Subject: Robot arms for college training benches

We equip the public technical colleges. Our next tender covers 1,500 six-axis collaborative robot arms a year, each on a short stand and with a parallel gripper. Students will work beside them without a fence and move machined parts between trays.

The arm must carry 5 kg at the tool flange, gripper included, at a reach of 922 mm from the shoulder axis to the centre line of the last joint. Every joint should turn through at least 280° and reach 180°/s in short moves. We need ±0.05 mm repeatability. The arm alone may weigh 25 kg. The gripper handles parts 15 to 28 mm wide, up to 1 kg.

The stand must fit on 450 × 450 mm of bench and put the shoulder axis at least 250 mm above it. Our benches take four M10 bolts from below, on a 156 mm circle. The arm must also fit our older stands: four M8 on a 132 mm circle and two 8 mm dowels, opposite each other on the same circle and midway between bolts. Tools follow ISO 9409-1-50-4-M6, with an 8-pin M12 socket giving 24 V, 1.5 A.

The control box is tendered separately. It supplies 48 V, 260 W steady and 15 A for seconds, with a CAN bus and two 24 V stop channels. We want one cable at the arm.

The rooms have dust and coolant splash, so IP54. ISO 10218-1 applies. The arm must not drop when power fails, and no gap between moving parts may trap a finger. Its state must show from all sides near the tool, with two buttons there for teaching by hand. Some courses need two spare 6 mm air tubes along the forearm.

College technicians must be able to change a failed joint drive with ordinary hand tools. The maker is a precision machine shop that assembles by hand; it neither cuts gears nor winds motors.

---

**What the shoulder has to hold**

The worst steady load is the arm stretched level. The payload asks 5 × 9.81 × 0.922 = 45 N m. The moving links weigh an estimated 16.8 kg at a mean radius of 0.45 m, which adds 74 N m. That makes about 119 N m at the shoulder. With the 5 kg out in the fingers and the tool pointing outward, it rises to about 126 N m.

At the first wrist joint, 4.1 kg in the fingers at 0.30 m asks 12 N m. Gripper and wrist bring that to about 16 N m.

**Links that pass each other**

A forked elbow keeps upper arm and forearm in one plane. With tubes of 90 and 72 mm folded to 160°, they would overlap as far as (45 + 36 × cos 20°) / sin 20° = 230 mm from the elbow. I put the upper arm 141 mm in front of the base axis instead, and a curved elbow brings the forearm back. The forearm then passes the 116 mm collars with 141 − 58 − 36 = 47 mm to spare. The upper arm passes the base joint's housing with 141 − 58 − 58 = 25 mm, which is what ISO 13854 gives a finger; 126 mm in front, it would leave 10 mm. The elbow turns ±160°; every other joint has 350°.

Links of 425 and 375 mm and a wrist offset of 122 mm add up to 922 mm. The offset lets the tool plug pass the wrist's housings by a finger's 25 mm; 102 mm would leave 5 mm. Both gaps of 25 mm are nominal, so before release the offsets must grow by the tolerance of castings, paint and plug. The offset wrist repeats one T-shaped housing three times, where a wrist with three crossing axes would need nested drives.

**Two joint sizes**

One size throughout would save variety. But a large joint weighs about 2.9 kg more than a small one, and three of them in the wrist add 2.9 × 9.81 × (0.80 + 0.80 + 0.92) = 72 N m at the shoulder. That takes it to 191 N m, beyond its drive. So base, shoulder and elbow use a large joint and the wrist a small one.

**Torque without backlash**

A planetary gear with 3 arc minutes of play moves the tool 0.8 mm at 922 mm. I choose bought strain wave units, 100:1, with their own crossed roller bearings.

| | Large | Small |
|---|---|---|
| Motor, steady | 1.8 N m | 0.3 N m |
| Gear efficiency assumed | 75% | 67% |
| Joint, steady | 135 N m | 20 N m |
| Needed | 126 N m | 16 N m |
| Drive's peak limit | 157 N m | 28 N m |
| Gear's peak rating | 204 N m | 54 N m |
| Brake through the gear | 200 N m | 35 N m |

The bearings' tilting capacity must be agreed with the gear's supplier. Motors at 3,000 rpm give 180°/s. A 19-bit encoder reads the output, and one step of it is 2π × 922 / 2¹⁹ = 0.011 mm at full reach.

**A drive that comes out whole**

Building gear and motor straight into the housing saves parts, but a college would then have to set bearings and encoders. So gear, motor, brake and encoders form a closed core that is run in and calibrated on the bench. Eight screws hold its output to one link, reached through four windows in the core's flange. The next housing goes over it, and eight gear screws draw the core against a ledge, which also takes its heat.

Bearing plate, motor case and encoder plate are turned and milled from 6061. The output flange is 7075. The motor shaft and the tube that guards the wires are 42CrMo4; the tube is ground, because a seal runs on it.

**Housings, elbow and base**

Each housing size runs to 4,500 a year. Milling the T from solid wastes most of the block, and pressure casting traps gas that blisters in heat treatment. Gravity die castings in A356, treated to T6, avoid both. They need draft, and machining at every seat. The elbow's bent hollow takes a sand core.

Each cap is a moulded PC-ABS lid on a die-cut foam gasket, clamped by a turned aluminium rim.

**Tubes that stay stiff**

The upper arm is a turned 6061 tube, 90 mm with a 5 mm wall. Under a mean 83 N m it bends enough to lower the wrist by about 0.17 mm. The forearm's 72 × 3 mm section would give 0.5 mm there. Beyond the elbow, with a shorter tube and lever, even the same moment would give only about 0.2 mm.

The upper arm is bonded to its end flanges, and the forearm to the elbow. The flange screws stand outside the upper arm, under rubber collars. At the wrist the sleeve sits dry in the forearm on eight radial screws, under a rubber band. Collars and band are NBR, since EPDM swells in oily coolant. Every housing can therefore be unbolted. The price is that a damaged tube is replaced with what it is bonded to.

**Stand and base**

Bolted straight to a bench plate, the arm would have its shoulder at 15 + 152 = 167 mm. A welded S235 pedestal, 125 mm high, lifts it to 292 mm. Its 130 mm square column is short and stiff, and the top is ground after welding. The top's corners are rounded to 24 mm, which would keep them 25 mm off the upper arm even with the shoulder at ±140°; a radius of 8 mm would leave 20 mm there. The 15 mm aluminium bench plate measures 395 × 385 mm and has the four bench threads.

**Tool end and gripper**

The tool flange is turned from 6061, with the standard face, two buttons and a sunk M12 socket. Eight M2.5 screws hold it, because the counterbores for M3 would bite 0.35 mm into the face's 63 mm rim. They pass inside the flange's O-ring, so each head is bedded in oil-proof sealant, which is renewed whenever the flange comes off. A board above them makes the tool's 24 V from the trunk's 48 V. Eight lamps shine through a ring that shows all round.

The gripper is bought: 24 V, 20 mm stroke, 80 N, IP54. It hangs on the tool axis from a milled plate and cheek. The finger pads stand 32 mm apart when open and 12 mm when closed. At a friction of 0.2 they hold 2 × 0.2 × 80 = 32 N, against 10 N for a 1 kg part.

**One trunk through the joints**

A cable outside the arm would snag on trays. The wires run through the joints' hollow centres, 15 and 8 mm wide, from drive board to drive board. They carry 48 V, CAN and both stop channels. The steady current is 260 / 48 = 5.4 A, so the contacts are rated 8.5 A. Whether they also bear the supply's 15 A for seconds must be settled with their maker before release. A grommet on one side of each joint and a tie on the other keep twist off the plugs.

One cable plugs into the back of the base. In the pedestal it forks into power and bus. The two air tubes are strapped to the forearm and end open behind elbow and wrist.

**Assembly and service**

1. Build and calibrate the cores, then screw each to the link that its output holds.
2. Bond upper arm and forearm in jigs, with their wires inside.
3. Weld the pedestal, grind its top and bolt the base down.
4. Join link after link: housing over core, gear screws, drive board, wires clamped at the zero mark.
5. Close the tool end and the six caps, then fit the gripper.

A straight driver reaches each screw but the stand's four anchors, which lie under its top plate and need an angled key. To change a drive, the technician opens the cap, unplugs and removes the board, takes out the gear screws, parts the links and unscrews the core. Before the gear screws come out, the arm beyond the joint must be propped, or it falls. In the wrist the trunk's plugs don't pass the 8 mm tubes, so their contacts must first be pushed out of the plug housing.

**Check against the brief**

| Target | Verdict |
|---|---|
| 5 kg at 922 mm | Not shown yet at the shoulder: 126 of 135 N m leaves 7%, on estimated masses and an assumed gear efficiency. The gear must be measured to keep 126 / 180 = 70%, or the motor must grow. Met by calculation at the wrist: 16 of 20 N m. The bearings' tilting capacity is still to be agreed |
| 280° per joint | Built in: 320° at the elbow, 350° elsewhere; software limits, no hard stops. **Missed in use** at the shoulder, where the elbow meets the bench about 123° either side of upright. It has less where the tool would meet bench or stand, and where the base plug and its cable are in the way, and may have less on a lower, older stand |
| 180°/s in short moves | 180°/s by ratio; to be tested at full load and reach, which needs more than 260 W. There the peak limit leaves 157 − 126 = 31 N m to speed the arm up against its weight, so the angle that this takes has to be worked out; beside people, the contact tests may allow less |
| ±0.05 mm | To be tested |
| Arm up to 25 kg | Not shown yet: 23.6 kg on paper, 6% under; the first arm has to be weighed |
| Parts of 15 to 28 mm, 1 kg | Width met: 12 to 32 mm. Weight met at rest: 32 N of hold against 10 N; how hard the arm may accelerate the part, also wet with coolant, has to be worked out |
| 450 × 450 mm of bench | Met: 395 × 385 mm, or about 410 mm deep with the cable's loop at the back |
| Shoulder at 250 mm | Met: 292 mm |
| Bench, older stands, tool face, M12 socket | Met in size; the socket's 1.5 A to be tested |
| 48 V, 260 W steady, one cable | Cable met; power to be tested |
| IP54 | Joints and caps are sealed, and so are the heads of the tool flange's screws; the gripper is ordered to IP54; to be tested, also with the coolant |
| ISO 10218-1 | To be tested; contact is sensed from motor current, without torque sensors |
| No drop without power | Met for the arm by brake rating: 200 against 126 N m, 35 against 16 N m, with the arm at rest; a power failure at full speed is to be tested. **Missed** for the part, which the gripper can let go |
| No finger trap | **Missed**: the gripper closes to 12 mm; the gaps of 25 mm at upper arm and tool plug leave nothing for tolerance; only the controller keeps the folded wrist from closing on the upper arm or the forearm, and the arm from closing on bench, stand or base plug; the fingers must come down to the trays |
| State light, two buttons, air tubes | Met: a lit ring all round, two buttons on the tool flange, two 6 mm tubes |
| Drive changed with hand tools | Screws and plugs allow it; to be tested in the base and elbow, where the trunk is tied to a post under the core, and in the wrist, where contacts must be pushed out of the trunk's plugs |
| 1,500 a year | Processes chosen for it; not shown for assembly by hand, where the hours for 6 × 1,500 = 9,000 cores a year have to be worked out |

**Limits for the controller**

The control box is tendered separately, so these limits go to its maker with the arm. They hold in teaching by hand too.

1. The shoulder stops where elbow, wrist or tool would come within 25 mm of bench or stand. For the elbow that is about 119° either side of upright. Only the fingers may go lower, to reach a part in its tray, with no more speed and force than contact tests allow, and they stop short of the bench.
2. The folded wrist and tool stay 25 mm off both links, and the arm stays as far off the base plug and its cable.
3. The fingertips keep to a speed that contact tests allow. The shoulder alone can drive them at π × (0.80 + 0.32) = 3.5 m/s, and joints that turn together can drive them faster.

**Fingers in the gripper, bench under the elbow, gaps at the offsets**

Three changes aren't yet in the model that follows, and its release must wait for all of them.

1. The gripper must hold its part without power, open by hand and close no harder than a finger bears, which has to be measured. A 1 kg part needs at least 10 / (2 × 0.2) = 25 N.
2. The shoulder must turn ±140° with a finger's 25 mm under the elbow, which puts its axis at 425 × sin 50° + 58 + 15 + 25 = 424 mm. On a column that is taller by 135 mm, though, the fingertips can swing down onto the bench plate, where on this one they come down in front of it. Column, bench plate and the tool's limits have to be worked out together.
3. The offsets of upper arm and wrist must grow by the tolerance of castings, paint and plug. The forearm must shorten by what the wrist's offset gains, so that the reach stays 922 mm.

design.py (build123d, millimetres) builds the pieces and their assembly, and ends with product, the parts list, where each made piece names the folder of its shop programs. Its other words: bodies: what moves as one, the first standing still; joins: how the copies of a body hold; joints: a tree, each at 0 in the pose drawn; stops: copies that meet at the end of a range; couples: gears, screws, belts and cables; order: each copy with the way it comes from, and how far; show: about six seconds of the product at work; stands: false if it is held, hung or bolted down; mounted: what a wall, door or bench holds; yearly: how many are made in a year; spec: the ratings, loads, sizes and flows of such a product; drives: what moves each axis; tools: tool points with their payload; unit: two parts of one bought reducer or screw; harnesses: wires and cables with their ends, holds and runs, cut to length. Part 1 of 3:

FILE: design.py
"""Six-axis collaborative arm, 5 kg, 922 mm, on its pedestal and with a parallel gripper."""

import functools
import math
from typing import NamedTuple

from build123d import *


# ---------------------------------------------------------------- axes and pose
SHOULDER_HEIGHT = 152
UPPER_ARM = 425
FOREARM = 375
TOOL_REACH = 100  # J5 axis to the tool face
LEAN = 5
DROP = 19  # the wrist then swings clear of the bench plate
BASE_TURN = 15  # of the base on the pedestal
RATIO = 100
SPEED = 180
ANGLES = (-BASE_TURN, LEAN - 90, -90 - LEAN - DROP, DROP - 90, 90, 0)
LIMITS = ((-175, 175), (-265, 85), (-160, 160), (-265, 85), (-175, 175), (-175, 175))

# ---------------------------------------------------------------- fits and fasteners
SLIP = 0.04  # off a pilot or spigot
CORE_PLAY = 0.1  # off the motor case, which enters its housing out of sight
LOCATE = 0.01  # off a pilot that centres the motor shaft in the gear; both sides are finish-turned, H6/h5
PRESS = 0.01  # onto a ground journal, k5, or a dowel, m6
RETAIN = 0.03  # off the cable tube, for retaining compound: a press would swell the gear pilot round it
RUBBER_FIT = 0.3  # onto a seal or grommet
STRETCHED = 0.98  # the bore of a rubber collar or band, to its seat
BOND = 0.06  # glue gap, on the diameter
LEAD = 0.5  # lead-in chamfer
EDGE = 0.4  # cut edges that a hand meets are broken by so much
DOWEL_FLOAT = 0.25  # each way, along the slot of a dowel that only clocks
SEAM_GAP = 0.5  # between links that turn on each other
PITCH = {2: 0.4, 2.5: 0.45, 3: 0.5, 4: 0.7, 5: 0.8, 6: 1, 8: 1.25, 10: 1.5, 12: 1, 16: 1.5, 20: 1.5}  # fine from M12 on
CLEAR = {2: 2.4, 2.5: 2.9, 3: 3.4, 4: 4.5, 5: 5.5, 6: 6.6, 8: 9, 10: 11}
HEAD = {2: 3.8, 2.5: 4.5, 3: 5.5, 4: 7, 5: 8.5, 6: 10, 8: 13, 10: 16}  # ISO 4762
KEY = {2: 1.5, 2.5: 2, 3: 2.5, 4: 3, 5: 4, 6: 5, 8: 6, 10: 8}
HEX = {2.5: 4.5, 3: 5.5}  # pillars, across flats
SUNK_HEAD = {2: 4.5, 2.5: 5.6, 3: 6.7, 4: 9}  # ISO 10642
SUNK = 0.3  # countersunk heads lie so far under the surface


class Holes(NamedTuple):
    """Like holes in one face. kind: drill, tap or ream. head and sink: a counterbore; head alone: a countersink."""

    spots: list
    d: float
    depth: float
    kind: str = "drill"
    head: float = 0
    sink: float = 0


class Slot(NamedTuple):
    """A short round-ended slot in one face; ends: the centres of its two arcs."""

    ends: list
    w: float
    depth: float


def polar(r, angle):
    return r * math.cos(math.radians(angle)), r * math.sin(math.radians(angle))


def circle_of(d, count, start=None):
    """Evenly spaced points on a circle; they straddle the x axis unless a start is given."""
    return [polar(d / 2, (180 / count if start is None else start) + 360 * k / count) for k in range(count)]


def pairs_on(d, spread):
    """Four pairs of points on a circle; each pair straddles an axis."""
    return [polar(d / 2, 90 * k + side * spread) for k in range(4) for side in (-1, 1)]


def countersunk(spots, m, depth):
    return Holes(spots, CLEAR[m], depth, head=SUNK_HEAD[m] + 2 * SUNK)


def clearing(taps, depth):
    """The holes through which screws reach a set of threads."""
    return Holes(taps.spots, CLEAR[taps.d], depth)


def from_below(holes):
    """The same holes, for a face that looks down."""
    return holes._replace(spots=[(x, -y) for x, y in holes.spots])


def dowel_slot(hole, datum=(0, 0)):
    """A slot in place of a dowel's hole. It points at the pilot or dowel that centres the piece, so that their distance may scatter."""
    middle = Vector(hole.spots[0])
    step = (middle - Vector(datum)).normalized() * DOWEL_FLOAT
    return Slot([middle - step, middle + step], hole.d + SLIP, hole.depth)


# ---------------------------------------------------------------- joints
CROTCH, BLEND_GROWTH = 2, 0.3  # the blend between barrel and branch widens toward the flanks
RIM, RIM_SKIRT, LID_WALL, LID_LIP, LID_SPIGOT = 3.5, 1, 2, 1.1, 2
GATE_FLAT = 0.8  # a flat on the lid's lip sinks the gate, so that its vestige clears the rim
GASKET_SHEET, GASKET = 1, 0.7  # closed-cell foam as cut and as squeezed
BOARD, BOARD_SPACER = 1.6, 2.5
READER, READ_GAP, ENCODER_WEB = 1, 0.7, 3.2
CORD, GROOVE_W, GROOVE_H = 1.5, 2, 1.2  # O-rings, squeezed by a fifth
FINE_CORD, FINE_GROOVE_W, FINE_GROOVE_H = 1, 1.3, 0.8  # those of the gear
SHIM = 0.2  # diamond-coated, so that the output flange grips with three times the peak torque
WAVE_WASHER, WAVE_FREE = 0.8, 1.2  # height as fitted and free: 21 N in the large joints, 15 N in the small
RETAINER_T, RETAINER_GROOVE, RETAINER_BITE = 0.8, 0.85, 0.6
LINK_PAIR, WINDOW_ARC = 8, 36  # the link screws stand in four pairs, each under a window in the core's flange
LOBE_PAIR = 10  # the gear screws stand in pairs on the lobes between these windows
PILLAR_ANGLES, BOARD_ANGLES, READER_ANGLES = (10, 65, 165, 243), (105, 215, 340), (35, 190)  # uneven, so that each fits one way only
READER_LEAD, MOTOR_LEAD, SENSOR_LEAD, BRAKE_LEAD, BAY_W = 130, 270, 300, 312, 8  # where the leads rise to the board
BRIDGE_Y, HEAT_PAD = -25, (42, 7, 2)  # the large drive's transistors, 1 high, squeeze the pad under them by a quarter
GROMMET_LIP, GROMMET_L, GROMMET_FLAT = 1.2, 4, 0.75
TIE_HOLE, TIE_PITCH = 3, 6.4  # two holes in a board take a cable tie round the trunk
STUD, PILLAR_THREAD = 5, 7.5  # the male and female ends of a hex pillar
DRAFT = 2


class Joint:
    """One size of joint. z runs from the seam at its output toward its cap, x along its branch.

    Gear, motor, brake and encoders form a closed core, which is run in and calibrated on the bench. The link screws hold its
    output to one link; the housing of the next goes over it, and the gear screws draw the core against the housing's ledge.
    """

    def __init__(self, **sizes):
        vars(self).update(sizes)
        self.length = self.seam + self.r + CROTCH + 0.5
        self.race = self.flange_t + 0.5  # the gear's output face
        self.hub_top = self.race + self.race_w
        self.mesh_top = self.hub_top + self.cup_l
        self.plate_foot = self.mesh_top - 1.2
        self.gear_top = self.plate_foot + self.locate_h
        self.teeth = self.mesh_top - self.teeth_w
        self.gear_flange = self.gear_top - self.gear_flange_t
        self.shaft_foot = self.mesh_top - self.cam_grip
        self.seal_top = self.shaft_foot - self.web - self.fine_m - 0.5  # of the seal in the wave generator
        self.skirt = self.seal_top - self.tube_seal[2]
        self.plate_top = self.gear_top + self.plate_t
        self.spigot_top = self.plate_top + self.locate_h
        self.ledge = self.plate_top + self.case_flange_t
        self.ledge_top = self.ledge + self.ledge_t
        self.front_seat = self.mesh_top + 1
        self.collar = self.front_seat + self.front[2]
        self.plate_hub = self.collar + 2
        self.stack = self.plate_hub + 0.5
        self.stack_top = self.stack + self.stack_l
        self.winding_roof = self.stack_top + self.winding + 0.5
        self.rear_seat = self.winding_roof - self.nest
        self.case_top = self.rear_seat + 6  # the brake's seat
        self.case_rim = self.case_top + self.well  # the pillars' seat
        self.brake_top = self.case_top + self.brake_l
        self.flats = (self.case_top + 0.3, self.case_top + 5)
        self.shaft_top = self.brake_top - 1
        self.pillar_top = self.brake_top + 3
        self.reader = self.pillar_top + 0.5
        self.track = self.reader - READ_GAP
        self.encoder_top = self.reader + READER + ENCODER_WEB
        self.tube_foot, self.tube_step, self.tail_seat = 3, self.shaft_top + 0.5, self.reader + READER + 0.2
        self.tube_top = self.tail_seat + self.tail[2]
        self.board = self.encoder_top + BOARD_SPACER
        self.gear_d = self.bore - 1
        self.case_pilot = self.stator_d + 2
        self.shaft_bore = self.tube_d + 1
        self.mouth = self.tube_bore + 2
        self.reader_r = self.rings[1] / 2 + 4.6
        self.window_w = self.gear_d - self.case_d - 0.6
        self.lobes = [self.lobe + 90 * k for k in range(4)]
        self.branch_face = Plane((self.branch, 0, self.seam), x_dir=(0, 0, 1), z_dir=(1, 0, 0))
        r, wall, core_m = self.link_circle / 2, self.case_top - self.rear_seat, self.fine_m + 0.5
        roof = self.case_rim - self.winding_roof
        self.link_taps = Holes(pairs_on(self.link_circle, LINK_PAIR), self.link_m, self.link_l - self.flange_t + 1.5, "tap")
        self.dowel_hole = Holes([polar(self.dowel_r, 90)], self.dowel, self.dowel + 1, "ream")
        self.flange_taps = Holes(circle_of(self.flange_circle, self.flange_screws), self.flange_m, 2 * self.flange_m + 0.5, "tap")
        self.flange_holes = Holes(self.flange_taps.spots, CLEAR[self.flange_m], self.race, head=HEAD[self.flange_m] + 0.5, sink=self.flange_m + 0.2)
        self.gear_taps = Holes([polar(r, a + side * LOBE_PAIR) for a in self.lobes for side in (-1, 1)], self.link_m, self.gear_flange_t, "tap")
        self.core_taps = Holes([polar(r, a) for a in self.lobes[:3]], core_m, self.case_flange_t, "tap")
        self.core_dowel = Holes([polar(r, self.lobes[3])], self.dowel, self.core_dowel_l, "ream")
        self.shaft_taps = Holes(circle_of((self.shaft_bore + self.front[0]) / 2, 4), self.fine_m, self.fine_l - self.web + 1, "tap")
        self.brake_taps = Holes(circle_of(self.brake_circle, 3, 90), self.fine_m, wall, "tap")
        self.pillar_taps = Holes([polar(self.pillar_circle / 2, a) for a in PILLAR_ANGLES], self.pillar_m, roof, "tap")
        self.lead_holes = (Holes([polar(self.lead_r, MOTOR_LEAD)], self.lead_d, roof), Holes([polar(self.lead_r, SENSOR_LEAD)], 3, roof))
        self.reader_taps = Holes([polar(self.reader_r - 2.2, a) for a in READER_ANGLES], 2, ENCODER_WEB, "tap")
        self.board_taps = Holes([polar(self.pillar_circle / 2, a) for a in BOARD_ANGLES], self.pillar_m, self.encoder_top - self.pillar_top, "tap")
        self.cap_taps = Holes(circle_of(self.cap_circle, 4), self.fine_m, 6, "tap")

    def mark(self, angle=180):
        """A notch on each side of a seam. The two meet in the middle of the joint's range, where the arm stands upright."""
        return Holes([polar(self.r, angle)], 2, 3)


LARGE = Joint(
    name="Large", r=58, seam=64, branch=77, rim_bore=94, cap_circle=108,
    bore=100, ledge_t=9, pilot_depth=32, pockets=(40.5, 16, 30),  # housing; pockets: radius, width, depth
    pilot=40, pilot_h=3, link_circle=90, link_m=5, link_l=14, dowel=4, dowel_r=37, face_ring=58,  # face between links
    flange_t=6.5, seal=(100, 110, 4), hub=26, hub_ring=30, flange_circle=48, flange_screws=12, flange_m=4, flange_l=10,  # output
    tube_d=18, tube_bore=15, tube_seal=(20, 32, 5), tail=(17, 23, 4),  # cable tube with its seal and bearing
    size=25, rollers=64, race_w=12, cup_d=62, cup_l=31.5, cup_wall=0.6, teeth_w=10, boss=(40, 5), web=4, cam_grip=4,  # strain wave gear
    gear_flange_t=8.5, gear_pilot=70, locate_h=3, gear_ring=74, lobe=50, gear_l=25, core_l=16, core_dowel_l=20,
    stator_d=76, stator_bore=56, stack_l=24, winding=4, front=(30, 42, 7), rear=(25, 32, 4), wave_t=0.5,  # motor
    plate_t=3, case_d=80, case_flange_t=5, lead_r=34, lead_d=6, fine_m=2.5, fine_l=8,
    nest=4, well=5,  # the rear bearing stands so far inside the winding, and the brake so deep in the motor case
    brake_d=60, brake_l=12, brake_bore=34, brake_circle=53, flats_af=22.5, ring_seat=22,  # brake
    rings=(28, 44), pillar_circle=69, pillar_m=3, board_d=88, board_hole=16,  # encoders and drive
    headers=((-31.5, 0, 0), (9, 15, -20)),  # the pegs of the trunk's two headers, and the way that each faces
    trunk_d=3.5, tie=(33, 8),  # the bundle on the axis, and where the one from the branch is tied to the board
    rated=135, peak=157)  # 1.8 N m, or 15.8 kPa in the air gap, through the gear at 75%; the drive limits the peak

SMALL = Joint(
    name="Small", r=40, seam=54, branch=68, rim_bore=64, cap_circle=73.5,
    bore=68, ledge_t=5, pilot_depth=37, pockets=(28, 10, 34),
    pilot=24, pilot_h=2.5, link_circle=61, link_m=3, link_l=12, dowel=3, dowel_r=25, face_ring=40,
    flange_t=5.5, seal=(68, 75, 3), hub=17, hub_ring=20, flange_circle=31, flange_screws=8, flange_m=3, flange_l=8,
    tube_d=11, tube_bore=8, tube_seal=(12, 22, 4), tail=(10, 15, 4),
    size=17, rollers=43, race_w=9, cup_d=43, cup_l=24, cup_wall=0.4, teeth_w=6.5, boss=(27, 3), web=3, cam_grip=2.5,
    gear_flange_t=6, gear_pilot=48, locate_h=2.5, gear_ring=50, lobe=35, gear_l=16, core_l=12, core_dowel_l=16,
    stator_d=50, stator_bore=35, stack_l=11, winding=3.5, front=(20, 27, 4), rear=(17, 23, 4), wave_t=0.35,
    plate_t=2.5, case_d=54, case_flange_t=4, lead_r=22.3, lead_d=3.5, fine_m=2, fine_l=6, nest=3, well=2,
    brake_d=39, brake_l=9, brake_bore=23, brake_circle=33, flats_af=15, ring_seat=14.5,
    rings=(18, 30), pillar_circle=45, pillar_m=2.5, board_d=65, board_hole=10,
    headers=((-23, 0, 0), (3, 13.5, -25)), trunk_d=3, tie=(22.5, 6),
    rated=20, peak=28)  # 0.3 N m, or 15 kPa in the air gap, through the gear at 67%; 5 kg in the fingers asks 16 N m

TRUNK_SQUEEZE = 0.5  # off the bundle, in the grommet that clamps it
POST_L, POST_R, POST_ANGLE = 30, 15, 210  # under the outputs of J1 and J3 the trunk is tied to a post
POST_TAP = Holes([polar(POST_R, -POST_ANGLE)], 3, STUD + 1, "tap")

# ---------------------------------------------------------------- pedestal and base
BENCH_T, BENCH_R, BENCH_CORNERS = 15, 5, [(-165, -140), (230, -140), (230, -50), (165, -10), (165, 245), (-165, 245)]
SOLE_W, SOLE_T, ANCHOR_PITCH = 190, 12, 156
COLUMN_W, COLUMN_WALL, COLUMN_R, COLUMN_H = 130, 4, 6, 97.5
TOP_W, TOP_T, PLATE_R = 170, 15.5, 24  # the top is ground flat after welding
PEDESTAL = BENCH_T + SOLE_T + COLUMN_H + TOP_T
BUSH_Z, BUSH_HOLE, BUSH_D, BUSH_BORES = 68, 25, 38, (14, 10)
BASE_D, BASE_H, BASE_DECK, BASE_WALL = 149, SHOULDER_HEIGHT - LARGE.seam, 12.5, 10  # deck and wall
BASE_RIM, BASE_FLARE, BOLT_SEAT = 8, 58, 14
SOCKET_Z, SOCKET_SEAT, SOCKET_L, PLUG_L = 40, 57.5, 16, 44  # on the back
BASE_CIRCLE, BASE_MARK = 132, 90
COVER_D, COVER_T, COVER_RING = 121, 3, 104  # closes the base from below
COVER_RECESS = Holes([(0, 0)], COVER_D + 0.4, COVER_T + 0.5)
COVER_TAPS = Holes(circle_of(112, 6), 2.5, 6.5, "tap")
COVER_HOLES = Holes(COVER_TAPS.spots, CLEAR[2.5], COVER_T, head=SUNK_HEAD[2.5])
BASE_BOLTS = Holes(circle_of(BASE_CIRCLE, 4), CLEAR[8], BOLT_SEAT)
BOLT_POCKETS = Holes(circle_of(148, 4), 30, BASE_H - BOLT_SEAT)  # scallops, which run out in the flare
BASE_DOWELS = Holes(circle_of(BASE_CIRCLE, 2, 0), 8, 9, "ream")
ANCHORS = Holes([(x * ANCHOR_PITCH / 2, y * ANCHOR_PITCH / 2) for x in (-1, 1) for y in (-1, 1)], CLEAR[10], SOLE_T)
BENCH_TAPS = Holes([*ANCHORS.spots, *circle_of(ANCHOR_PITCH, 4, 0)], 10, BENCH_T, "tap")  # the last four take the bench's bolts from below
TOP_HOLES = (Holes(circle_of(BASE_CIRCLE, 4, 45 + BASE_TURN), 8, TOP_T, "tap"), Holes(circle_of(BASE_CIRCLE, 2, BASE_TURN), 8, TOP_T, "ream"),
             Holes(circle_of(TOP_W, 4), 7, TOP_T))
SOCKET_FACE = Plane((0, BASE_D / 2, SOCKET_Z), x_dir=(1, 0, 0), z_dir=(0, 1, 0))
SOCKET_HOLE = Holes([(0, 0)], 20, 30, "tap", 25, BASE_D / 2 - SOCKET_SEAT)

# ---------------------------------------------------------------- upper arm and forearm
# The upper arm's tube is bonded to its flanges, and the forearm's to the elbow, with epoxy in a jig. The bond seals them, and bears 1.5 N/mm2 at most
# under peak torque; radial screws clock and secure it. Every housing unbolts: the screws of J2 and J3 stand outside the tube, under the collars,
# and the sleeve of J4 sits dry in the forearm, on eight radial screws under its band, which hold 59 N m by friction against 35 N m at the peak.
ARM_D, ARM_WALL, ARM_SEAT, ARM_SPIGOT = 90, 5, 80.5, 30
ARM_FLANGE_D, ARM_FLANGE_T, ARM_FLOOR, SPIGOT_WALL = 110, 12, 4, 6  # under the collar
ARM_L = UPPER_ARM - 2 * (LARGE.branch + ARM_FLANGE_T)
ARM_TAPS = LARGE.link_taps._replace(spots=pairs_on(100, 18))  # the large housing takes an output or an arm flange
ARM_FLANGE_HOLES = clearing(ARM_TAPS, LARGE.flange_t)
ARM_SCREWS, ARM_M, SCREW_IN = 8, 4, 8  # radial screws, so far from a tube's end
COLLAR_H, COLLAR_BAND, COLLAR_WALL, COLLAR_SEAT = 28, 14, 3, 108
FORE_D, FORE_WALL, FORE_SEAT, FORE_SPIGOT = 72, 3, 67, 23
FORE_SCREWS, FORE_M = 4, 3  # at the elbow, flush and painted over
WRIST_SCREWS, WRIST_SCREW_IN = 8, 5.5  # under the band
BEND_REACH, BEND_WALL, BEND_FLOOR = 88, 5, 13  # wall and floor
BEND_FACE = Plane.XY.rotated((0, 0, 30))  # clocks the link screws of J3
SLEEVE_L, SLEEVE_FLOOR, SLEEVE_SCREW_L = 5, 6, 35
BAND_H, BAND_RIM, BAND_SEAT, BEAD = 16, 4, 70, 1.5  # collars and band hook in with a bead
BAND_HOLES = Holes([(z, 0) for z in (2.2, BAND_H - 2.2)], 2.5, 6)  # one beside each seam
FORE_L = FOREARM - BEND_REACH - SLEEVE_L - SMALL.branch
BEND_END = Plane((BEND_REACH, 0, -LARGE.branch), x_dir=(0, 0, 1), z_dir=(1, 0, 0))
PILOT_WALL, TRUNK_WAY = 2.5, {LARGE: 25, SMALL: 15}  # a grommet lines the pilot of each arm flange and of the sleeve, and lets the trunk's plugs pass
HOSE_D, STRAP_AT, STRAP_W, TIES_AT, TIE_W = 14, 185, 28, (102, 240), 3.5

# ---------------------------------------------------------------- tool end; z = 0 at the seam of J6
TOOL_FACE = SMALL.seam - TOOL_REACH
TOOL_BASE_T, LIGHT_H, LIGHT_BORE = 11, 4, 75
LIGHT_CORD, LIGHT_REBATE, LIGHT_PLAY = 1, 0.8, 0.2  # the O-ring on the light ring
TOOL_D, TOOL_ROOM, TOOL_FLOOR, TOOL_SPIGOT, TOOL_PLAY = 78, 61, -34, 2, 0.1
ISO_RIM, ISO_RIM_H, ISO_RECESS, ISO_RECESS_H = 63, 7, 31.5, 6  # ISO 9409-1-50-4-M6
ISO_TAPS = Holes(circle_of(50, 4), 6, 8.5, "tap")
ISO_DOWEL = Holes([polar(25, 90)], 6, 6, "ream")
TOOL_CIRCLE, TOOL_SCREWS, TOOL_SCREW_L, TOOL_SCREW_SEAT = 68.2, 8, 25, -30  # the heads clear the ISO rim, and are bedded in sealant
TOOL_TAPS = Holes(circle_of(TOOL_CIRCLE, TOOL_SCREWS), 2.5, 8, "tap")
TOOL_DOWEL = Holes([polar(33.5, 45)], 3, 4, "ream")
LAMPS, LAMP_SEAT, LAMP_STRIP, LAMP_LEAD, LAMP_SLOT = 8, 72.4, 3, 225, 6  # the strip of lamps behind the ring, and the way of its lead
LAMP_FLOOR, LAMP_SLOT_R = -TOOL_BASE_T - LAMP_STRIP - 0.3, (LAMP_SEAT - LAMP_SLOT) / 2 + 0.4
PORT_Z, PORT_SEAT, BUTTON_ANGLES, TOOL_SOCKET_ANGLE = -25.5, 37, (270, 0), 90
TOOL_SOCKET_SEAT, TOOL_FLAT, TOOL_POCKET, TOOL_POCKET_R = 33, 26.5, 60, 6.5  # the socket is sunk, so the wall behind it is left thick and flat
BUTTON_HOLE = Holes([(0, 0)], 12, 14, "tap", 15, TOOL_D / 2 - PORT_SEAT)
PORTS = {**{angle: BUTTON_HOLE for angle in BUTTON_ANGLES}, TOOL_SOCKET_ANGLE: BUTTON_HOLE._replace(d=16, depth=17, head=19, sink=TOOL_D / 2 - TOOL_SOCKET_SEAT)}
PORT_DEPTH, BUTTON_THREAD, SOCKET_THREAD, SOCKET_NOSE, SOCKET_FLOOR = 18, 12, 8, 3, -4  # from their seats
TOOL_BOARD_D, TOOL_SPACER = 57, 17  # the board stands above the bodies of socket and buttons
TOOL_BOARD_Z, TOOL_SHELF = TOOL_FLOOR + TOOL_SPACER, -TOOL_BASE_T - TOOL_SPIGOT - 1
TOOL_BOARD_TAPS = Holes([polar(24, a) for a in (27, 160, 245)], 3, 6.5, "tap")
TOOL_HEADER, TOOL_TIE = (-8, -11), (14.5, -10)  # the peg of the trunk's header, and the trunk's tie
LOOP_R, LOOP_ROOF, EAVES_R, EAVES = 22, -4, 27, -6.5  # a recess of two steps in the tool base stows the trunk's service loop
TOOL_NETS = ("+24V", "GND", "DO1", "DO2", "DI1", "DI2", "AI", "AO")
LAMP_NETS = ("+24V_LAMP", "RED", "GREEN", "BLUE")
TOOL_PLUG_KNEE, TOOL_PLUG_TOP, TOOL_PLUG_NUT, TOOL_PLUG_DROP = 18, 24, 9, 30  # 28 high in all; it passes the housing of J4 by 25 mm

# ---------------------------------------------------------------- gripper; z = 0 at the tool face
GRIP_PLATE_X, GRIP_PLATE_W, GRIP_PLATE_T, GRIP_PILOT_H = (-38, 34), 64, 11, 4
CHEEK_T, CHEEK_W, CHEEK_H = 9, 40, 77
CHEEK_X = GRIP_PLATE_X[1] - CHEEK_T / 2
CHEEK_TAPS = Holes([(0, -10), (0, 0), (0, 10)], 4, 11, "tap")
CHEEK_HOLES = Holes([(y, z) for y in (-12, 12) for z in (-38, -68)], CLEAR[4], CHEEK_T, head=8, sink=4.5)
CHEEK_DOWELS = Holes([(0, -16), (0, 16)], 3, 4, "ream")  # to the plate
BODY_DOWELS = Holes([(0, -38), (0, -68)], 4, 5, "ream")  # to the gripper
GRIP_CHEEK_DOWELS = [CHEEK_DOWELS._replace(spots=[(CHEEK_X, y)]) for _, y in CHEEK_DOWELS.spots]
GRIP_CHEEK_SLOT = dowel_slot(GRIP_CHEEK_DOWELS[1], *GRIP_CHEEK_DOWELS[0].spots)  # the plate takes one dowel in a hole, the other in a slot
GRIP_PLATE_HOLES = Holes(ISO_TAPS.spots, CLEAR[6], GRIP_PLATE_T, head=11, sink=6)
GRIP_CHEEK_HOLES = Holes([(CHEEK_X, y) for _, y in CHEEK_TAPS.spots], CLEAR[4], GRIP_PLATE_T, head=7.5, sink=4.5)
GRIPPER_W, GRIPPER_TOP, GRIPPER_CAP, GRIPPER_FOOT, GRIPPER_RAIL = 44, -18, -39, -106, -120
GRIPPER_LEAD_Z = -92
JAW_W, JAW_T, JAW_H, JAW_STROKE = 14, 8, 24, 10
FINGER_STEM, FINGER_T, FINGER_TOP, PAD_W, PAD_T, PAD_TOP, FINGER_TIP = 20, 6, -122, 50, 9, -157, -190
FINGER_R, FINGER_STEP = 4.5, -149
FINGER_HALF = [(PAD_W / 2, FINGER_TIP), (PAD_W / 2, PAD_TOP), (FINGER_STEM / 2, PAD_TOP), (FINGER_STEM / 2, FINGER_TOP)]
FINGER_CORNERS = [*FINGER_HALF, *[(-x, z) for x, z in FINGER_HALF[::-1]]]
FINGER_HOLES = Holes([(0, -128), (0, -138)], CLEAR[4], FINGER_T)
PAD_HOLES = Holes([(-15, -177), (15, -177)], 4, PAD_T)


# ================================================================ features
ON, UNDER = (Align.CENTER, Align.CENTER, Align.MIN), (Align.CENTER, Align.CENTER, Align.MAX)


def above(z):
    return Plane.XY.offset(z)


def below(z):
    return Plane((0, 0, z), x_dir=(1, 0, 0), z_dir=(0, 0, -1))


def radial(r, z, angle):
    return Plane((*polar(r, angle), z), x_dir=(0, 0, 1), z_dir=(*polar(1, angle), 0))


def around(d, z, count, start=45):
    """Outward planes, evenly spaced round a cylinder."""
    return [radial(d / 2, z, start + 360 * k / count) for k in range(count)]


def broken(profile):
    """The corners (r, z) of a half section; one with a third number is chamfered by it."""
    points = []
    for k, (r, z, *edge) in enumerate(profile):
        for other in (profile[k - 1], profile[(k + 1) % len(profile)]) if edge else ():
            part = edge[0] / math.dist((r, z), other[:2])
            points.append((r + (other[0] - r) * part, z + (other[1] - z) * part))
        if not edge:
            points.append((r, z))
    return points


def ring(bore, d, z0, z1, *edge):
    return [(bore / 2, z0, *edge), (d / 2, z0, *edge), (d / 2, z1, *edge), (bore / 2, z1, *edge)]


def groove(bore, floor):
    return ring(bore + CORD - GROOVE_W, bore + CORD + GROOVE_W, floor, floor + GROOVE_H)


def fine_groove(bore, floor):
    return ring(bore + FINE_CORD - FINE_GROOVE_W, bore + FINE_CORD + FINE_GROOVE_W, floor, floor + FINE_GROOVE_H)


def turn(profile, mode=Mode.ADD):
    """Revolves a half section about z in the part being built."""
    with BuildSketch(Plane.XZ) as half:
        Polygon(*broken(profile), align=None)
    revolve(half.sketch, Axis.Z, mode=mode)


def drill(faces, *sets):
    """Cuts holes into the part being built, from one face or from several."""
    for h in sets:
        with Locations(*(faces if isinstance(faces, list) else [faces])), Locations(*h.spots):
            Cylinder(h.d / 2, h.depth, align=UNDER, mode=Mode.SUBTRACT)
            if h.kind == "tap":
                Cylinder((h.d - PITCH[h.d]) / 2, h.depth + 2 * PITCH[h.d], align=UNDER, mode=Mode.SUBTRACT)
            if h.sink:
                Cylinder(h.head / 2, h.sink, align=UNDER, mode=Mode.SUBTRACT)
            elif mouth := h.head or (h.d + 0.6) * (h.kind == "ream"):
                Cone(h.d / 4, mouth / 2, mouth / 2 - h.d / 4, align=UNDER, mode=Mode.SUBTRACT)


def cut_slots(floor, height, width, *ways):
    """Cuts round-ended slots into the part being built; each way is an angle and two radii."""
    with BuildSketch(above(floor)) as slots:
        for angle, r0, r1 in ways:
            SlotCenterPoint(polar((r0 + r1) / 2, angle), polar(r1, angle), width)
    extrude(slots.sketch, height, mode=Mode.SUBTRACT)


def cut_dowel_slot(face, slot):
    """Cuts a dowel's slot and its lead-in into the part being built."""
    for width, depth, taper in ((slot.w, slot.depth, 0), (slot.w + 0.6, 0.5, 45)):
        with BuildSketch(face) as outline:
            SlotCenterPoint((slot.ends[0] + slot.ends[1]) / 2, slot.ends[1], width)
        extrude(outline.sketch, -depth, taper=taper, mode=Mode.SUBTRACT)


def break_rim(r, *faces):
    """Chamfers the round outer edge of end faces of the part being built."""
    for face in faces:
        with BuildSketch(Plane(face.location * Plane.XZ.location)) as corner:
            Polygon((r - EDGE - 1, 1), (r + 1, -EDGE - 1), (r + 1, 1), align=None)
        revolve(corner.sketch, Axis(face.origin, face.z_dir), mode=Mode.SUBTRACT)


def make_round(profile):
    """A piece that is nothing but its half section."""
    with BuildPart() as piece:
        turn(profile)
    return piece.part


# ================================================================ skins
@functools.cache
def tee_skin(j, past=0):
    """Barrel and branch of one diameter. A blend runs along both mitres and widens into a flat on each flank. past lengthens the three ends."""
    r, mid, root = j.r, j.seam, math.sqrt(0.5)
    flank = CROTCH + BLEND_GROWTH * r

    def toe(a):
        return flank + (1 - BLEND_GROWTH) * a

    def wedge(*corners):
        return Solid.extrude(Face(Wire.make_polygon([(x, -2 * r, mid + z) for x, z in corners])), (0, 4 * r, 0))

    far = 2 * r
    barrel = Solid.make_cylinder(r, j.length - SEAM_GAP + 2 * past, Plane((0, 0, SEAM_GAP - past), x_dir=(-1, 0, 0)))
    branch = Solid.make_cylinder(r, j.branch + past, Plane((0, 0, mid), x_dir=(0, 0, 1), z_dir=(1, 0, 0)))
    faces = [*barrel.faces().filter_by(Plane.XY), branch.faces().sort_by(Axis.X)[-1]]
    faces += (barrel - wedge((0, -flank), (far, -toe(far)), (far, toe(far)), (0, flank))).faces().filter_by(GeomType.CYLINDER)
    faces += (branch & wedge((flank, 0), (toe(2 * far), -2 * far), (toe(2 * far), 2 * far))).faces().filter_by(GeomType.CYLINDER)
    for side in (-r, r):
        arcs = []
        for up in (-1, 1):
            net = [[(a, y, mid + up * toe(a)), (a, y, mid + up * a), (toe(a), y, mid + up * a)] for a, y in ((r, 0), (r, side), (0, side))]
            faces.append(Face.make_bezier_surface(net, [[u * v for v in (1, root, 1)] for u in (1, root, 1)]))
            arcs.append(Edge.make_bezier(*net[2], weights=[1, root, 1]))
        faces.append(Face(Wire([*arcs, Edge.make_line((0, side, mid - flank), (0, side, mid + flank))])))
    return Solid(Shell(faces))


@functools.cache
def bend_skin(wall=0):
    """The elbow: a quarter bend that narrows from the large joint's diameter to the forearm's."""
    r, end, depth = LARGE.r, FORE_D / 2, LARGE.branch
    sections = []
    for step in range(10):
        c, s = polar(1, 10 * step)
        inner = Vector(BEND_REACH - (BEND_REACH - r) * c, 0, -(depth - end) * s)
        outer = Vector(BEND_REACH - (BEND_REACH + r) * c, 0, -(depth + end) * s)
        wide = end + (r - end) * c * c * (3 - 2 * c)
        across = (inner - outer).normalized()
        plane = Plane((inner + outer) / 2, x_dir=across, z_dir=across.cross(Vector(0, 1, 0)))
        half = Vector((inner - outer).length / 2 - wall, wide - wall)
        flanks = [[plane.from_local_coords((half.X * x, side * half.Y * y)) for x, y in circle_of(2, 24, 0)[:13]] for side in (1, -1)]
        sections.append(Wire([Edge.make_spline(points, parameters=list(range(13))) for points in flanks]))
    return Solid.make_loft(sections)


def base_skin():
    """A drafted foot ring that flares up into the diameter of J1."""
    with BuildPart() as skin:
        with BuildSketch(Plane.XZ):
            with BuildLine():
                rim, waist = (BASE_D / 2 - 0.3, BASE_RIM), (LARGE.r + 0.5, BASE_FLARE)
                Polyline(waist, (LARGE.r, BASE_H), (0, BASE_H), (0, 0), (BASE_D / 2, 0), rim)
                RadiusArc(rim, waist, 120)
            make_face()
        revolve(axis=Axis.Z)
    return skin.part


# ================================================================ made pieces of a joint
def housing_room(j):
    """Seal seat and gear room, the ledge that centres the core and takes its heat, and the motor room."""
    r, neck, seat, seal_top, relief = j.bore / 2, j.case_d / 2, j.seal[1] / 2, SEAM_GAP + j.seal[2], j.seal[0] / 2 + 1
    return [(0, SEAM_GAP), (seat + LEAD, SEAM_GAP), (seat, SEAM_GAP + LEAD), (seat, seal_top), (relief, seal_top), (relief, j.race), (r, j.race + 1),
            (r, j.ledge), (neck, j.ledge, 0.8), (neck, j.ledge_top, LEAD), (r, j.ledge_top), (r, j.length - 0.3), (r + 0.3, j.length), (0, j.length)]


def housing_pockets(j, rise=0):
    """Cast pockets in the branch face, which lighten the corners between barrel and branch."""
    r, d, depth = j.pockets
    slope = math.tan(math.radians(DRAFT))
    pockets = []
    for angle in (60, 120, 240, 300):
        cone = Solid.make_cone(d / 2 - slope * depth, d / 2 + slope * rise, depth + rise, Plane((*polar(r, angle), -depth)))
        pockets.append(j.branch_face * cone.fillet(3, [cone.edges().sort_by(Axis.Z)[0]]))
    return pockets


def pilot_hole(j, depth):
    return Holes([(0, 0)], j.pilot, depth, "ream")


def arm_taps(j):
    return [ARM_TAPS] if j is LARGE else []


def post_taps(j):
    return [POST_TAP] if j is LARGE else []


def tie_holes(x, y):
    return [(x, y + side * TIE_PITCH / 2) for side in (-1, 1)]


def gear_holes(j, depth):
    """For the gear screws and the core's dowel."""
    return clearing(j.gear_taps, depth), j.core_dowel._replace(depth=depth)


def core_slot(j, depth):
    """The pilots centre bearing plate and motor case, so the core's dowel passes both in a radial slot. It is given from the gear side."""
    return dowel_slot(from_below(j.core_dowel)._replace(depth=depth))


def cut_windows(j):
    """Four windows through the core's flange let the link screws and their driver pass."""
    with BuildSketch(above(j.gear_flange)) as windows:
        for lobe in j.lobes:
            with BuildLine(mode=Mode.PRIVATE):
                arc = CenterArc((0, 0), j.gear_d / 2, lobe + 45 - WINDOW_ARC / 2, WINDOW_ARC)
            SlotArc(arc, j.window_w)
    extrude(windows.sketch, j.ledge - j.gear_flange, dir=(0, 0, 1), mode=Mode.SUBTRACT)


def make_housing(j):
    with BuildPart() as housing:
        add(tee_skin(j))
        break_rim(j.r, below(SEAM_GAP), above(j.length), j.branch_face)
        turn(housing_room(j), Mode.SUBTRACT)
        add(housing_pockets(j), mode=Mode.SUBTRACT)
        drill(j.branch_face, pilot_hole(j, j.pilot_depth), j.link_taps, *arm_taps(j), j.dowel_hole, j.mark())
        drill(below(SEAM_GAP), j.mark())
        drill(below(j.ledge), *map(from_below, gear_holes(j, j.ledge_t)))
        drill(above(j.length), j.cap_taps)
    return housing.part


def output_flange_profile(j):
    pilot, rim, land, hub, socket = (j.pilot - SLIP) / 2, j.seal[0] / 2, j.rollers / 2 - 0.5, (j.hub - LOCATE) / 2, j.tube_seal[0] / 2
    face, tip = j.race - SHIM, j.hub_top - 1
    return [(j.mouth / 2, -j.pilot_h, LEAD), (pilot, -j.pilot_h, LEAD), (pilot, 0), (rim, 0, 0.3), (rim, j.flange_t, 0.7), (land + 1, j.flange_t), (land, face),
            (hub, face), (hub, tip, LEAD), (socket, tip, LEAD), (socket, j.tube_foot), (j.mouth / 2, j.tube_foot)]


def make_output_flange(j):
    with BuildPart() as flange:
        turn(output_flange_profile(j))
        turn(groove(j.face_ring, 0), Mode.SUBTRACT)
        drill(below(0), clearing(j.link_taps, j.flange_t), from_below(j.dowel_hole)._replace(depth=j.flange_t), j.flange_holes)
        drill(below(-j.pilot_h), *post_taps(j))
    return flange.part


def cable_tube_profile(j, stock=0):
    """Bonded seat and seal track, the run through the motor shaft, and the seat of encoder ring and tail bearing."""
    bore, track, r, tail = j.tube_bore / 2, (j.tube_seal[0] - RETAIN + stock) / 2, j.tube_d / 2, (j.tail[0] + PRESS + stock) / 2
    return [(bore, j.tube_foot, 0.3), (track, j.tube_foot, LEAD), (track, j.seal_top - 1), (r, j.seal_top + 1.5), (r, j.tube_step), (tail, j.tube_step),
            (tail, j.tube_top, 0.3), (bore, j.tube_top, 0.3)]


def make_cable_tube(j):
    return make_round(cable_tube_profile(j))


def race_split(bearing):
    """The diameter at which a ball bearing's inner ring ends."""
    return round(bearing[0] + (bearing[1] - bearing[0]) / 3, 1)


def bearing_plate_profile(j):
    """Its two pilots centre the motor in the gear. Past the chamfers, each bears over 2.4 mm in the large joints and 1.9 mm in the small."""
    pilot, hub, seat, hole = (j.gear_pilot - LOCATE) / 2, winding_room(j)[0] / 2, j.front[1] / 2, race_split(j.front) / 2 + 1
    spigot, recess = (j.case_pilot - LOCATE) / 2, j.cup_d / 2 + 1
    return [(hole, j.mesh_top), (recess, j.mesh_top), (recess, j.plate_foot), (pilot, j.plate_foot, 0.3), (pilot, j.gear_top), (j.gear_d / 2, j.gear_top, 0.3),
            (j.gear_d / 2, j.plate_top, 0.3), (spigot, j.plate_top), (spigot, j.spigot_top, 0.3), (hub, j.spigot_top), (hub, j.plate_hub, 0.3),
            (seat, j.plate_hub, 0.3), (seat, j.front_seat), (hole, j.front_seat)]


def winding_room(j):
    """Inner and outer diameter and floor of the groove in the bearing plate that clears the stator's winding by 1 mm."""
    return j.front[1] + 4, j.stator_d - 0.6, j.stack - j.winding - 1


def make_bearing_plate(j):
    """Its shoulder and the retaining ring hold the front bearing both ways, against the wave generator's thrust."""
    with BuildPart() as plate:
        turn(bearing_plate_profile(j))
        turn(ring(*winding_room(j), j.spigot_top), Mode.SUBTRACT)
        turn(ring(j.front[0], j.front[1] + 2 * RETAINER_BITE, j.collar, j.collar + RETAINER_GROOVE), Mode.SUBTRACT)
        cut_windows(j)
        drill(below(j.gear_top), *[from_below(clearing(taps, j.plate_t)) for taps in (j.gear_taps, j.core_taps)])
        cut_dowel_slot(below(j.gear_top), core_slot(j, j.plate_t))
    return plate.part


def motor_case_profile(j):
    bore, seat, hole, pilot = j.stator_d / 2, j.rear[1] / 2, race_split(j.rear) / 2 + 0.5, (j.case_d - CORE_PLAY) / 2
    stop, barrel, mouth, step = j.rear_seat + j.rear[2] + WAVE_WASHER, j.case_d / 2 - 0.3, j.case_pilot / 2, j.spigot_top + 0.3
    well = [(j.brake_d / 2 + 0.1, j.case_rim, 0.3), (j.brake_d / 2 + 0.1, j.case_top)]
    return [(mouth, j.plate_top, 0.3), (j.gear_d / 2, j.plate_top, 0.3), (j.gear_d / 2, j.ledge, 0.6), (pilot, j.ledge), (pilot, j.ledge_top), (barrel, j.ledge_top + 2),
            (barrel, j.case_rim, 1), *well, (hole, j.case_top, 0.3), (hole, stop), (seat, stop), (seat, j.rear_seat, LEAD),
            (bore - 0.8, j.rear_seat), (bore - 0.8, j.stack_top), (bore, j.stack_top), (bore, step, LEAD), (mouth, step)]


def rear_winding_room(j):
    """Inner and outer diameter of the groove round the rear bearing's hub, which clears the potted winding by 0.5 mm."""
    return j.stator_bore + 2, j.stator_d - 1.6


def make_motor_case(j):
    with BuildPart() as case:
        turn(motor_case_profile(j))
        turn(ring(*rear_winding_room(j), j.rear_seat, j.winding_roof), Mode.SUBTRACT)
        cut_windows(j)
        drill(below(j.plate_top), *map(from_below, (clearing(j.gear_taps, j.case_flange_t), j.core_taps)))
        cut_dowel_slot(below(j.plate_top), core_slot(j, j.case_flange_t))
        drill(above(j.case_top), j.brake_taps)
        drill(above(j.case_rim), j.pillar_taps, *j.lead_holes)
    return case.part


def motor_shaft_profile(j, over=PRESS):
    front, rear, collar = (j.front[0] + over) / 2, (j.rear[0] + over) / 2, race_split(j.front) / 2 - 0.1
    rotor, shoulder, tail = (j.front[0] - BOND) / 2, race_split(j.rear) / 2 - 0.1, j.rear[0] / 2 - 0.2
    journal_top, seat, bond_top = j.rear_seat + j.rear[2] + 0.2, (j.ring_seat - BOND) / 2, min(j.stack_top + 0.5, j.rear_seat - 3)
    return [(j.shaft_bore / 2, j.shaft_foot), (front, j.shaft_foot, 0.3), (front, j.collar), (collar, j.collar), (collar, j.stack), (rotor, j.stack),
            (rotor, bond_top), (shoulder, bond_top + 2), (shoulder, j.rear_seat), (rear, j.rear_seat), (rear, journal_top),
            (tail, journal_top + 0.8), (tail, j.flats[1], 0.3), (seat, j.flats[1]), (seat, j.shaft_top, 0.3), (j.shaft_bore / 2, j.shaft_top)]


def make_motor_shaft(j):
    with BuildPart() as shaft:
        turn(motor_shaft_profile(j))
        with Locations(*[(0, side * (j.flats_af / 2 + 2), j.flats[0]) for side in (-1, 1)]):  # the flats drive the brake disc
            Box(j.rear[0], 4, j.flats[1] - j.flats[0], align=ON, mode=Mode.SUBTRACT)
        drill(below(j.shaft_foot), j.shaft_taps)
    return shaft.part


def encoder_plate_profile(j):
    seat, r, recess, roof = j.tail[1] / 2, j.case_d / 2 - 0.5, j.reader_r + SLIP / 2, j.reader + READER
    return [(seat, roof), (recess, roof), (recess, j.pillar_top, 0.3), (r, j.pillar_top, 0.3), (r, j.encoder_top, 0.3), (seat + 1.5, j.encoder_top),
            (seat + 1.5, j.tube_top, 0.3), (seat, j.tube_top, 0.3)]


def encoder_plate_bays(j):
    return [(angle, r, j.case_d / 2 + BAY_W) for angle, r in ((READER_LEAD, j.reader_r - 5.5), (MOTOR_LEAD, j.lead_r), (BRAKE_LEAD, j.lead_r + 1))]


def encoder_plate_holes(j):
    return countersunk(j.pillar_taps.spots, j.pillar_m, j.encoder_top - j.pillar_top)


def make_encoder_plate(j):
    """Centres the reader on the cable tube's tail bearing, carries the drive board, and leads its heat into the pillars."""
    with BuildPart() as plate:
        turn(encoder_plate_profile(j))
        cut_slots(j.pillar_top, j.tube_top - j.pillar_top, BAY_W, *encoder_plate_bays(j))
        drill(above(j.encoder_top), encoder_plate_holes(j), j.board_taps, j.reader_taps)
    return plate.part


def lid_d(j):
    return 2 * (j.r - RIM_SKIRT) - 0.2


def lid_lip(j):
    return lid_d(j) / 2 - 0.15


def lid_gate(j):
    return lid_lip(j) - GATE_FLAT


def rim_profile(j):
    rebate = lid_d(j) / 2 + 0.1
    return [(rebate, 0), (j.r, 0), (j.r, RIM, 0.6), (j.rim_bore / 2, RIM, 0.3), (j.rim_bore / 2, LID_LIP + GASKET), (rebate, LID_LIP + GASKET)]


def cap_holes(j):
    return Holes(j.cap_taps.spots, j.fine_m + 0.2, RIM)


def rim_holes(j):
    return cap_holes(j)._replace(head=SUNK_HEAD[j.fine_m])


def make_rim(j):
    with BuildPart() as rim:
        turn(rim_profile(j))
        drill(above(RIM), rim_holes(j))
    return rim.part


def make_lid(j):
    """A flat moulded lid. Its spigot enters the housing and keeps the gasket in; the rim clamps its lip, and the rim's skirt sets the squeeze."""
    r, lip, top, spigot = j.rim_bore / 2 - 0.2, lid_lip(j), RIM - GASKET, j.bore / 2 - 0.2
    under = top - LID_WALL
    with BuildPart() as lid:
        turn([(0, under), (r - 3, under), (r - 2, 0), (spigot - 1.2, 0), (spigot - 1.1, -LID_SPIGOT), (spigot - 0.1, -LID_SPIGOT, 0.3), (spigot, 0),
              (lip, 0), (lip, LID_LIP), (r, LID_LIP), (r - 0.1, top, 0.3), (0, top)])
        split(bisect_by=Plane.YZ.offset(lid_gate(j)), keep=Keep.BOTTOM)
        drill(above(LID_LIP), cap_holes(j))
    return lid.part


def make_gasket(j):
    """It covers the housing's end face, out to the rim's skirt."""
    with BuildPart() as gasket:
        turn(ring(j.bore, lid_d(j), 0, GASKET_SHEET))
        drill(above(GASKET_SHEET), cap_holes(j))
    return gasket.part


def double_d(d):
    """A circle with two flats, in which a grommet can't turn."""
    with BuildSketch() as outline:
        Circle(d / 2)
        Rectangle(d, d - 2 * GROMMET_FLAT, mode=Mode.INTERSECT)
    return outline.sketch


def drive_board_outline(j):
    """A disc with a flat toward the branch, three bays for leads, and holes for the grommet, the tie and the screws."""
    r, grommet_hole = j.board_d / 2, double_d(j.board_hole)
    with BuildSketch() as outline:
        Circle(r)
        with Locations((r, 0)):
            Rectangle(12, j.board_d, mode=Mode.SUBTRACT)
        with Locations(*[polar(r, a) for a in (BRAKE_LEAD, READER_LEAD, MOTOR_LEAD)]):
            Circle(5, mode=Mode.SUBTRACT)
        add(grommet_hole, mode=Mode.SUBTRACT)
        with Locations(*tie_holes(*j.tie)):
            Circle(TIE_HOLE / 2, mode=Mode.SUBTRACT)
        with Locations(*j.board_taps.spots):
            Circle(j.pillar_m / 2 + 0.1, mode=Mode.SUBTRACT)
    return outline.sketch


def make_drive_board(j):
    with BuildPart() as board:
        extrude(drive_board_outline(j), BOARD)
        drill(above(BOARD), Holes([(x, y) for x, y, _ in j.headers], 3, BOARD))
    return board.part


# ================================================================ bought pieces of a joint
def roller_track(j, play=0):
    r, mid, half = j.rollers / 2 + play, j.race + j.race_w / 2, j.race_w / 4
    return [(r, mid - half), (r + half, mid), (r, mid + half)]


def make_output_inner_ring(j):
    with BuildPart() as inner:
        turn([(j.hub / 2, j.race, LEAD), (j.rollers / 2, j.race), *roller_track(j), (j.rollers / 2, j.hub_top), (j.hub / 2, j.hub_top)])
        turn(fine_groove(j.hub_ring, j.race - SHIM), Mode.SUBTRACT)
        drill(below(j.race), j.flange_taps)
    return inner.part


def make_output_outer_ring(j):
    bore, r = j.rollers / 2 + 0.03, j.case_d / 2
    return make_round([(bore, j.race), (r, j.race, LEAD), (r, j.hub_top), (bore, j.hub_top), *roller_track(j, 0.03)[::-1]])


def make_flexspline(j):
    r, bore, boss, under, top = j.cup_d / 2, j.hub / 2, j.boss[0] / 2, j.hub_top + 0.5, j.mesh_top - 0.5
    floor, boss_top = under + j.cup_wall, j.hub_top + j.boss[1]
    return make_round([(bore, j.hub_top), (boss, j.hub_top), (boss, under), (r, under), (r, j.teeth), (r + 0.5, j.teeth), (r + 0.5, top), (r - j.cup_wall, top),
                       (r - j.cup_wall, floor), (boss, floor), (boss, boss_top), (bore, boss_top)])


def make_circular_spline(j):
    teeth, r, recess = j.cup_d / 2 + 0.55, j.case_d / 2, j.gear_pilot / 2
    with BuildPart() as spline:
        turn([(teeth, j.teeth), (teeth + 1, j.teeth), (teeth + 1, j.hub_top), (r, j.hub_top), (r, j.gear_flange), (j.gear_d / 2, j.gear_flange, 0.3),
              (j.gear_d / 2, j.gear_top), (recess, j.gear_top, 0.3), (recess, j.plate_foot - 0.3), (teeth, j.plate_foot - 0.3)])
        turn(fine_groove(j.gear_ring, j.gear_top - FINE_GROOVE_H), Mode.SUBTRACT)
        cut_windows(j)
        drill(above(j.gear_top), j.gear_taps, j.core_dowel, clearing(j.core_taps, j.gear_flange_t))
    return spline.part

def make_wave_generator(j):
    """The cam with its flexible bearing. Its hub backs the front bearing and its skirt holds the tube seal."""
    r, seat, hub, top, foot = j.cup_d / 2 - j.cup_wall - 0.03, (j.front[0] + PRESS + LOCATE) / 2, race_split(j.front) / 2 - 0.1, j.mesh_top - 0.5, j.teeth + 0.5
    seal, heads, web = j.tube_seal[1] / 2, j.front[0] / 2 + 0.1, j.shaft_foot - j.web
    with BuildPart() as cam:
        turn([(j.shaft_bore / 2, web), (heads, web), (heads, j.seal_top), (seal, j.seal_top), (seal, j.skirt, LEAD), (seal + 1.5, j.skirt), (seal + 1.5, foot),
              (r, foot, LEAD), (r, top), (hub, top), (hub, j.front_seat), (seat, j.front_seat, 0.3), (seat, j.shaft_foot), (j.shaft_bore / 2, j.shaft_foot)])
        drill(above(j.shaft_foot), clearing(j.shaft_taps, j.web))
    return cam.part


def make_friction_shim(j):
    with BuildPart() as shim:
        turn(ring(j.hub_ring + 3, j.rollers - 2, j.race - SHIM, j.race))
        drill(above(j.race), clearing(j.flange_taps, SHIM))
    return shim.part


def make_o_ring(bore, cord=CORD):
    with BuildPart() as o_ring:
        Torus((bore + cord) / 2, cord / 2)
    return o_ring.part


def make_lip_seal(bore, d, width):
    """Its open side is up."""
    lip, case = (bore - RUBBER_FIT) / 2, (d + RUBBER_FIT) / 2
    return make_round([(lip + 0.6, 0), (case, 0), (case, width, LEAD), (case - 1.2, width), (case - 1.2, 1.2), (lip + 1.4, 1.2),
                       (lip + 1.4, width - 0.5), (lip + 0.5, width - 0.5), (lip, width - 1.2), (lip, width - 1.6)])


def make_retaining_ring(j):
    with BuildPart() as retainer:
        turn(ring(race_split(j.front) + 2, j.front[1] + 2 * RETAINER_BITE, j.collar, j.collar + RETAINER_T))
        cut_slots(j.collar, RETAINER_T, 8 * RETAINER_BITE, (0, 0, j.front[1]))
    return retainer.part


def make_stator(j):
    bore, r = j.stator_bore / 2, (j.stator_d - BOND) / 2
    foot, top = j.stack - j.winding, j.stack_top + j.winding
    return make_round([(bore, j.stack), (bore + 1.5, j.stack), (bore + 1.5, foot, 1), (r - 1.3, foot, 1), (r - 1.3, j.stack), (r, j.stack),
                       (r, j.stack_top, 0.4), (r - 1.3, j.stack_top), (r - 1.3, top, 1), (bore + 1.5, top, 1), (bore + 1.5, j.stack_top), (bore, j.stack_top)])


def make_rotor(j):
    return make_round(ring(j.front[0], j.stator_bore - 1, j.stack, j.stack_top, 0.4))


def ball_track(bearing, play=0):
    r, w = race_split(bearing) / 2 + play, bearing[2]
    return [(r, 0), (r, w / 4), (r + w / 4, w / 2), (r, 3 * w / 4), (r, w)]


def make_inner_race(bearing):
    return make_round([(bearing[0] / 2, bearing[2], 0.3), (bearing[0] / 2, 0, 0.3), *ball_track(bearing)])


def make_outer_race(bearing):
    return make_round([(bearing[1] / 2, 0, 0.3), (bearing[1] / 2, bearing[2], 0.3), *ball_track(bearing, 0.03)[::-1]])


def make_wave_washer(j):
    """Three waves, which preload the motor's bearings."""
    r, half = j.rear[1] / 2 - 0.3, (WAVE_FREE - j.wave_t) / 2
    with BuildPart() as washer:
        turn(ring(race_split(j.rear) + 1, 2 * r - 0.2, -1, 2))
        with BuildSketch(Plane.XZ):
            with BuildLine():
                sides = [Bezier(*[(r * x, half * (1 + z) + lift) for x, z in ((-1, -1), (-1 / 3, 5), (1 / 3, -5), (1, 1))]) for lift in (0, j.wave_t)]
                for end in (0, 1):
                    Line(*[side @ end for side in sides])
            make_face()
        extrude(amount=r, both=True, mode=Mode.INTERSECT)
    return washer.part


def brake_screw_seat(j):
    return j.brake_top - j.fine_m - 0.5


def make_brake(j):
    """Friction plate, armature, springs and coil in one case."""
    bore, room, foot = j.brake_bore / 2, j.brake_circle / 2 - 1.8, j.case_top
    with BuildPart() as brake:
        turn([(bore, foot), (j.brake_d / 2, foot, LEAD), (j.brake_d / 2, j.brake_top, LEAD), (bore, j.brake_top), (bore, foot + 3.4), (room, foot + 3.4),
              (room, foot + 1.2), (bore, foot + 1.2)])
        drill(above(j.brake_top), Holes(j.brake_taps.spots, CLEAR[j.fine_m], j.brake_l, head=HEAD[j.fine_m] + 0.4, sink=j.brake_top - brake_screw_seat(j)))
    return brake.part


def make_brake_disc(j):
    hub, r, foot = j.rear[0] / 2 + 2, j.brake_circle / 2 - 2.3, j.case_top
    with BuildPart() as disc:
        turn([(0, foot + 0.6), (hub, foot + 0.6), (hub, foot + 1.3), (r, foot + 1.3), (r, foot + 3.3), (hub, foot + 3.3), (hub, foot + 4.6), (0, foot + 4.6)])
        with BuildSketch(above(foot)):
            Circle(j.rear[0] / 2 - 0.15)
            Rectangle(j.rear[0], j.flats_af + 0.1, mode=Mode.INTERSECT)
        extrude(amount=5, mode=Mode.SUBTRACT)
    return disc.part


def make_motor_encoder_ring(j):
    hub, cup, under = j.brake_bore / 2 - 0.7, j.rings[0] / 2 + 0.5, j.brake_top + 0.8
    return make_round([(j.ring_seat / 2, j.flats[1], 0.4), (hub, j.flats[1]), (hub, under), (j.rings[1] / 2, under), (j.rings[1] / 2, j.track),
                       (cup, j.track), (cup, j.shaft_top), (j.ring_seat / 2, j.shaft_top)])


def make_output_encoder_ring(j):
    """It is bonded to the tube's ground seat, between the shoulder and the tail bearing."""
    bore, r, hub = (j.tail[0] + SLIP) / 2, j.rings[0] / 2, race_split(j.tail) / 2 - 0.1
    return make_round([(bore, j.tube_step, 0.2), (r, j.tube_step, 0.3), (r, j.track, 0.3), (hub, j.track), (hub, j.tail_seat), (bore, j.tail_seat)])


def make_encoder_reader(j):
    """One disc with the read heads of both rings."""
    with BuildPart() as reader:
        turn([(j.tail[0] / 2 + 1.5, 0), (j.reader_r, 0), (j.reader_r, READER, 0.4), (j.tail[0] / 2 + 1.5, READER)])
        with PolarLocations(j.reader_r - 3, 1, READER_LEAD):
            Box(5, 7, READER + 2.4, align=ON)
        drill(above(READER), clearing(j.reader_taps, READER))
    return reader.part


def make_pillar(m, length):
    with BuildPart() as pillar:
        with BuildSketch():
            RegularPolygon(HEX[m] / 2, 6, major_radius=False)
        extrude(amount=length)
        Cylinder(m / 2, STUD, align=UNDER)
        drill(above(length), Holes([(0, 0)], m, PILLAR_THREAD, "tap"))
    return pillar.part


def make_heat_pad(j):
    with BuildPart() as pad, Locations((0, BRIDGE_Y, j.encoder_top)):
        Box(*HEAT_PAD, align=ON)
    return pad.part


def make_tube_grommet(j):
    """It lines the mouth of the output flange; the wires lie loose in it."""
    r, bore = (j.mouth + RUBBER_FIT) / 2, j.tube_bore / 2
    return make_round([(bore, -GROMMET_LIP, 0.8), (r + 1.5, -GROMMET_LIP, 0.4), (r + 1.5, 0), (r, 0), (r, GROMMET_L, LEAD), (bore, GROMMET_L, 0.3)])


def make_grommet(bore, hole, d, wall, lip):
    r = (hole + RUBBER_FIT) / 2
    return make_round([(bore / 2, -lip, lip / 2), (d / 2, -lip, lip / 3), (d / 2, 0), (r, 0), (r, wall), (d / 2, wall), (d / 2, wall + lip, lip / 3), (bore / 2, wall + lip, lip / 2)])


def make_board_grommet(j):
    """A split strain relief. Pushed into the board, it closes on the trunk and keeps the joint's twist off the plug. Its slit is left out"""
    bore, d = j.trunk_d - TRUNK_SQUEEZE, j.board_hole + 2
    with BuildPart() as grommet:
        turn(ring(bore, d, -GROMMET_LIP, BOARD + GROMMET_LIP, 0.4))
        turn(ring(bore + 2, d, 0, BOARD), Mode.SUBTRACT)
        extrude(double_d(j.board_hole + RUBBER_FIT), BOARD)
        drill(above(BOARD), Holes([(0, 0)], bore, BOARD))
    return grommet.part
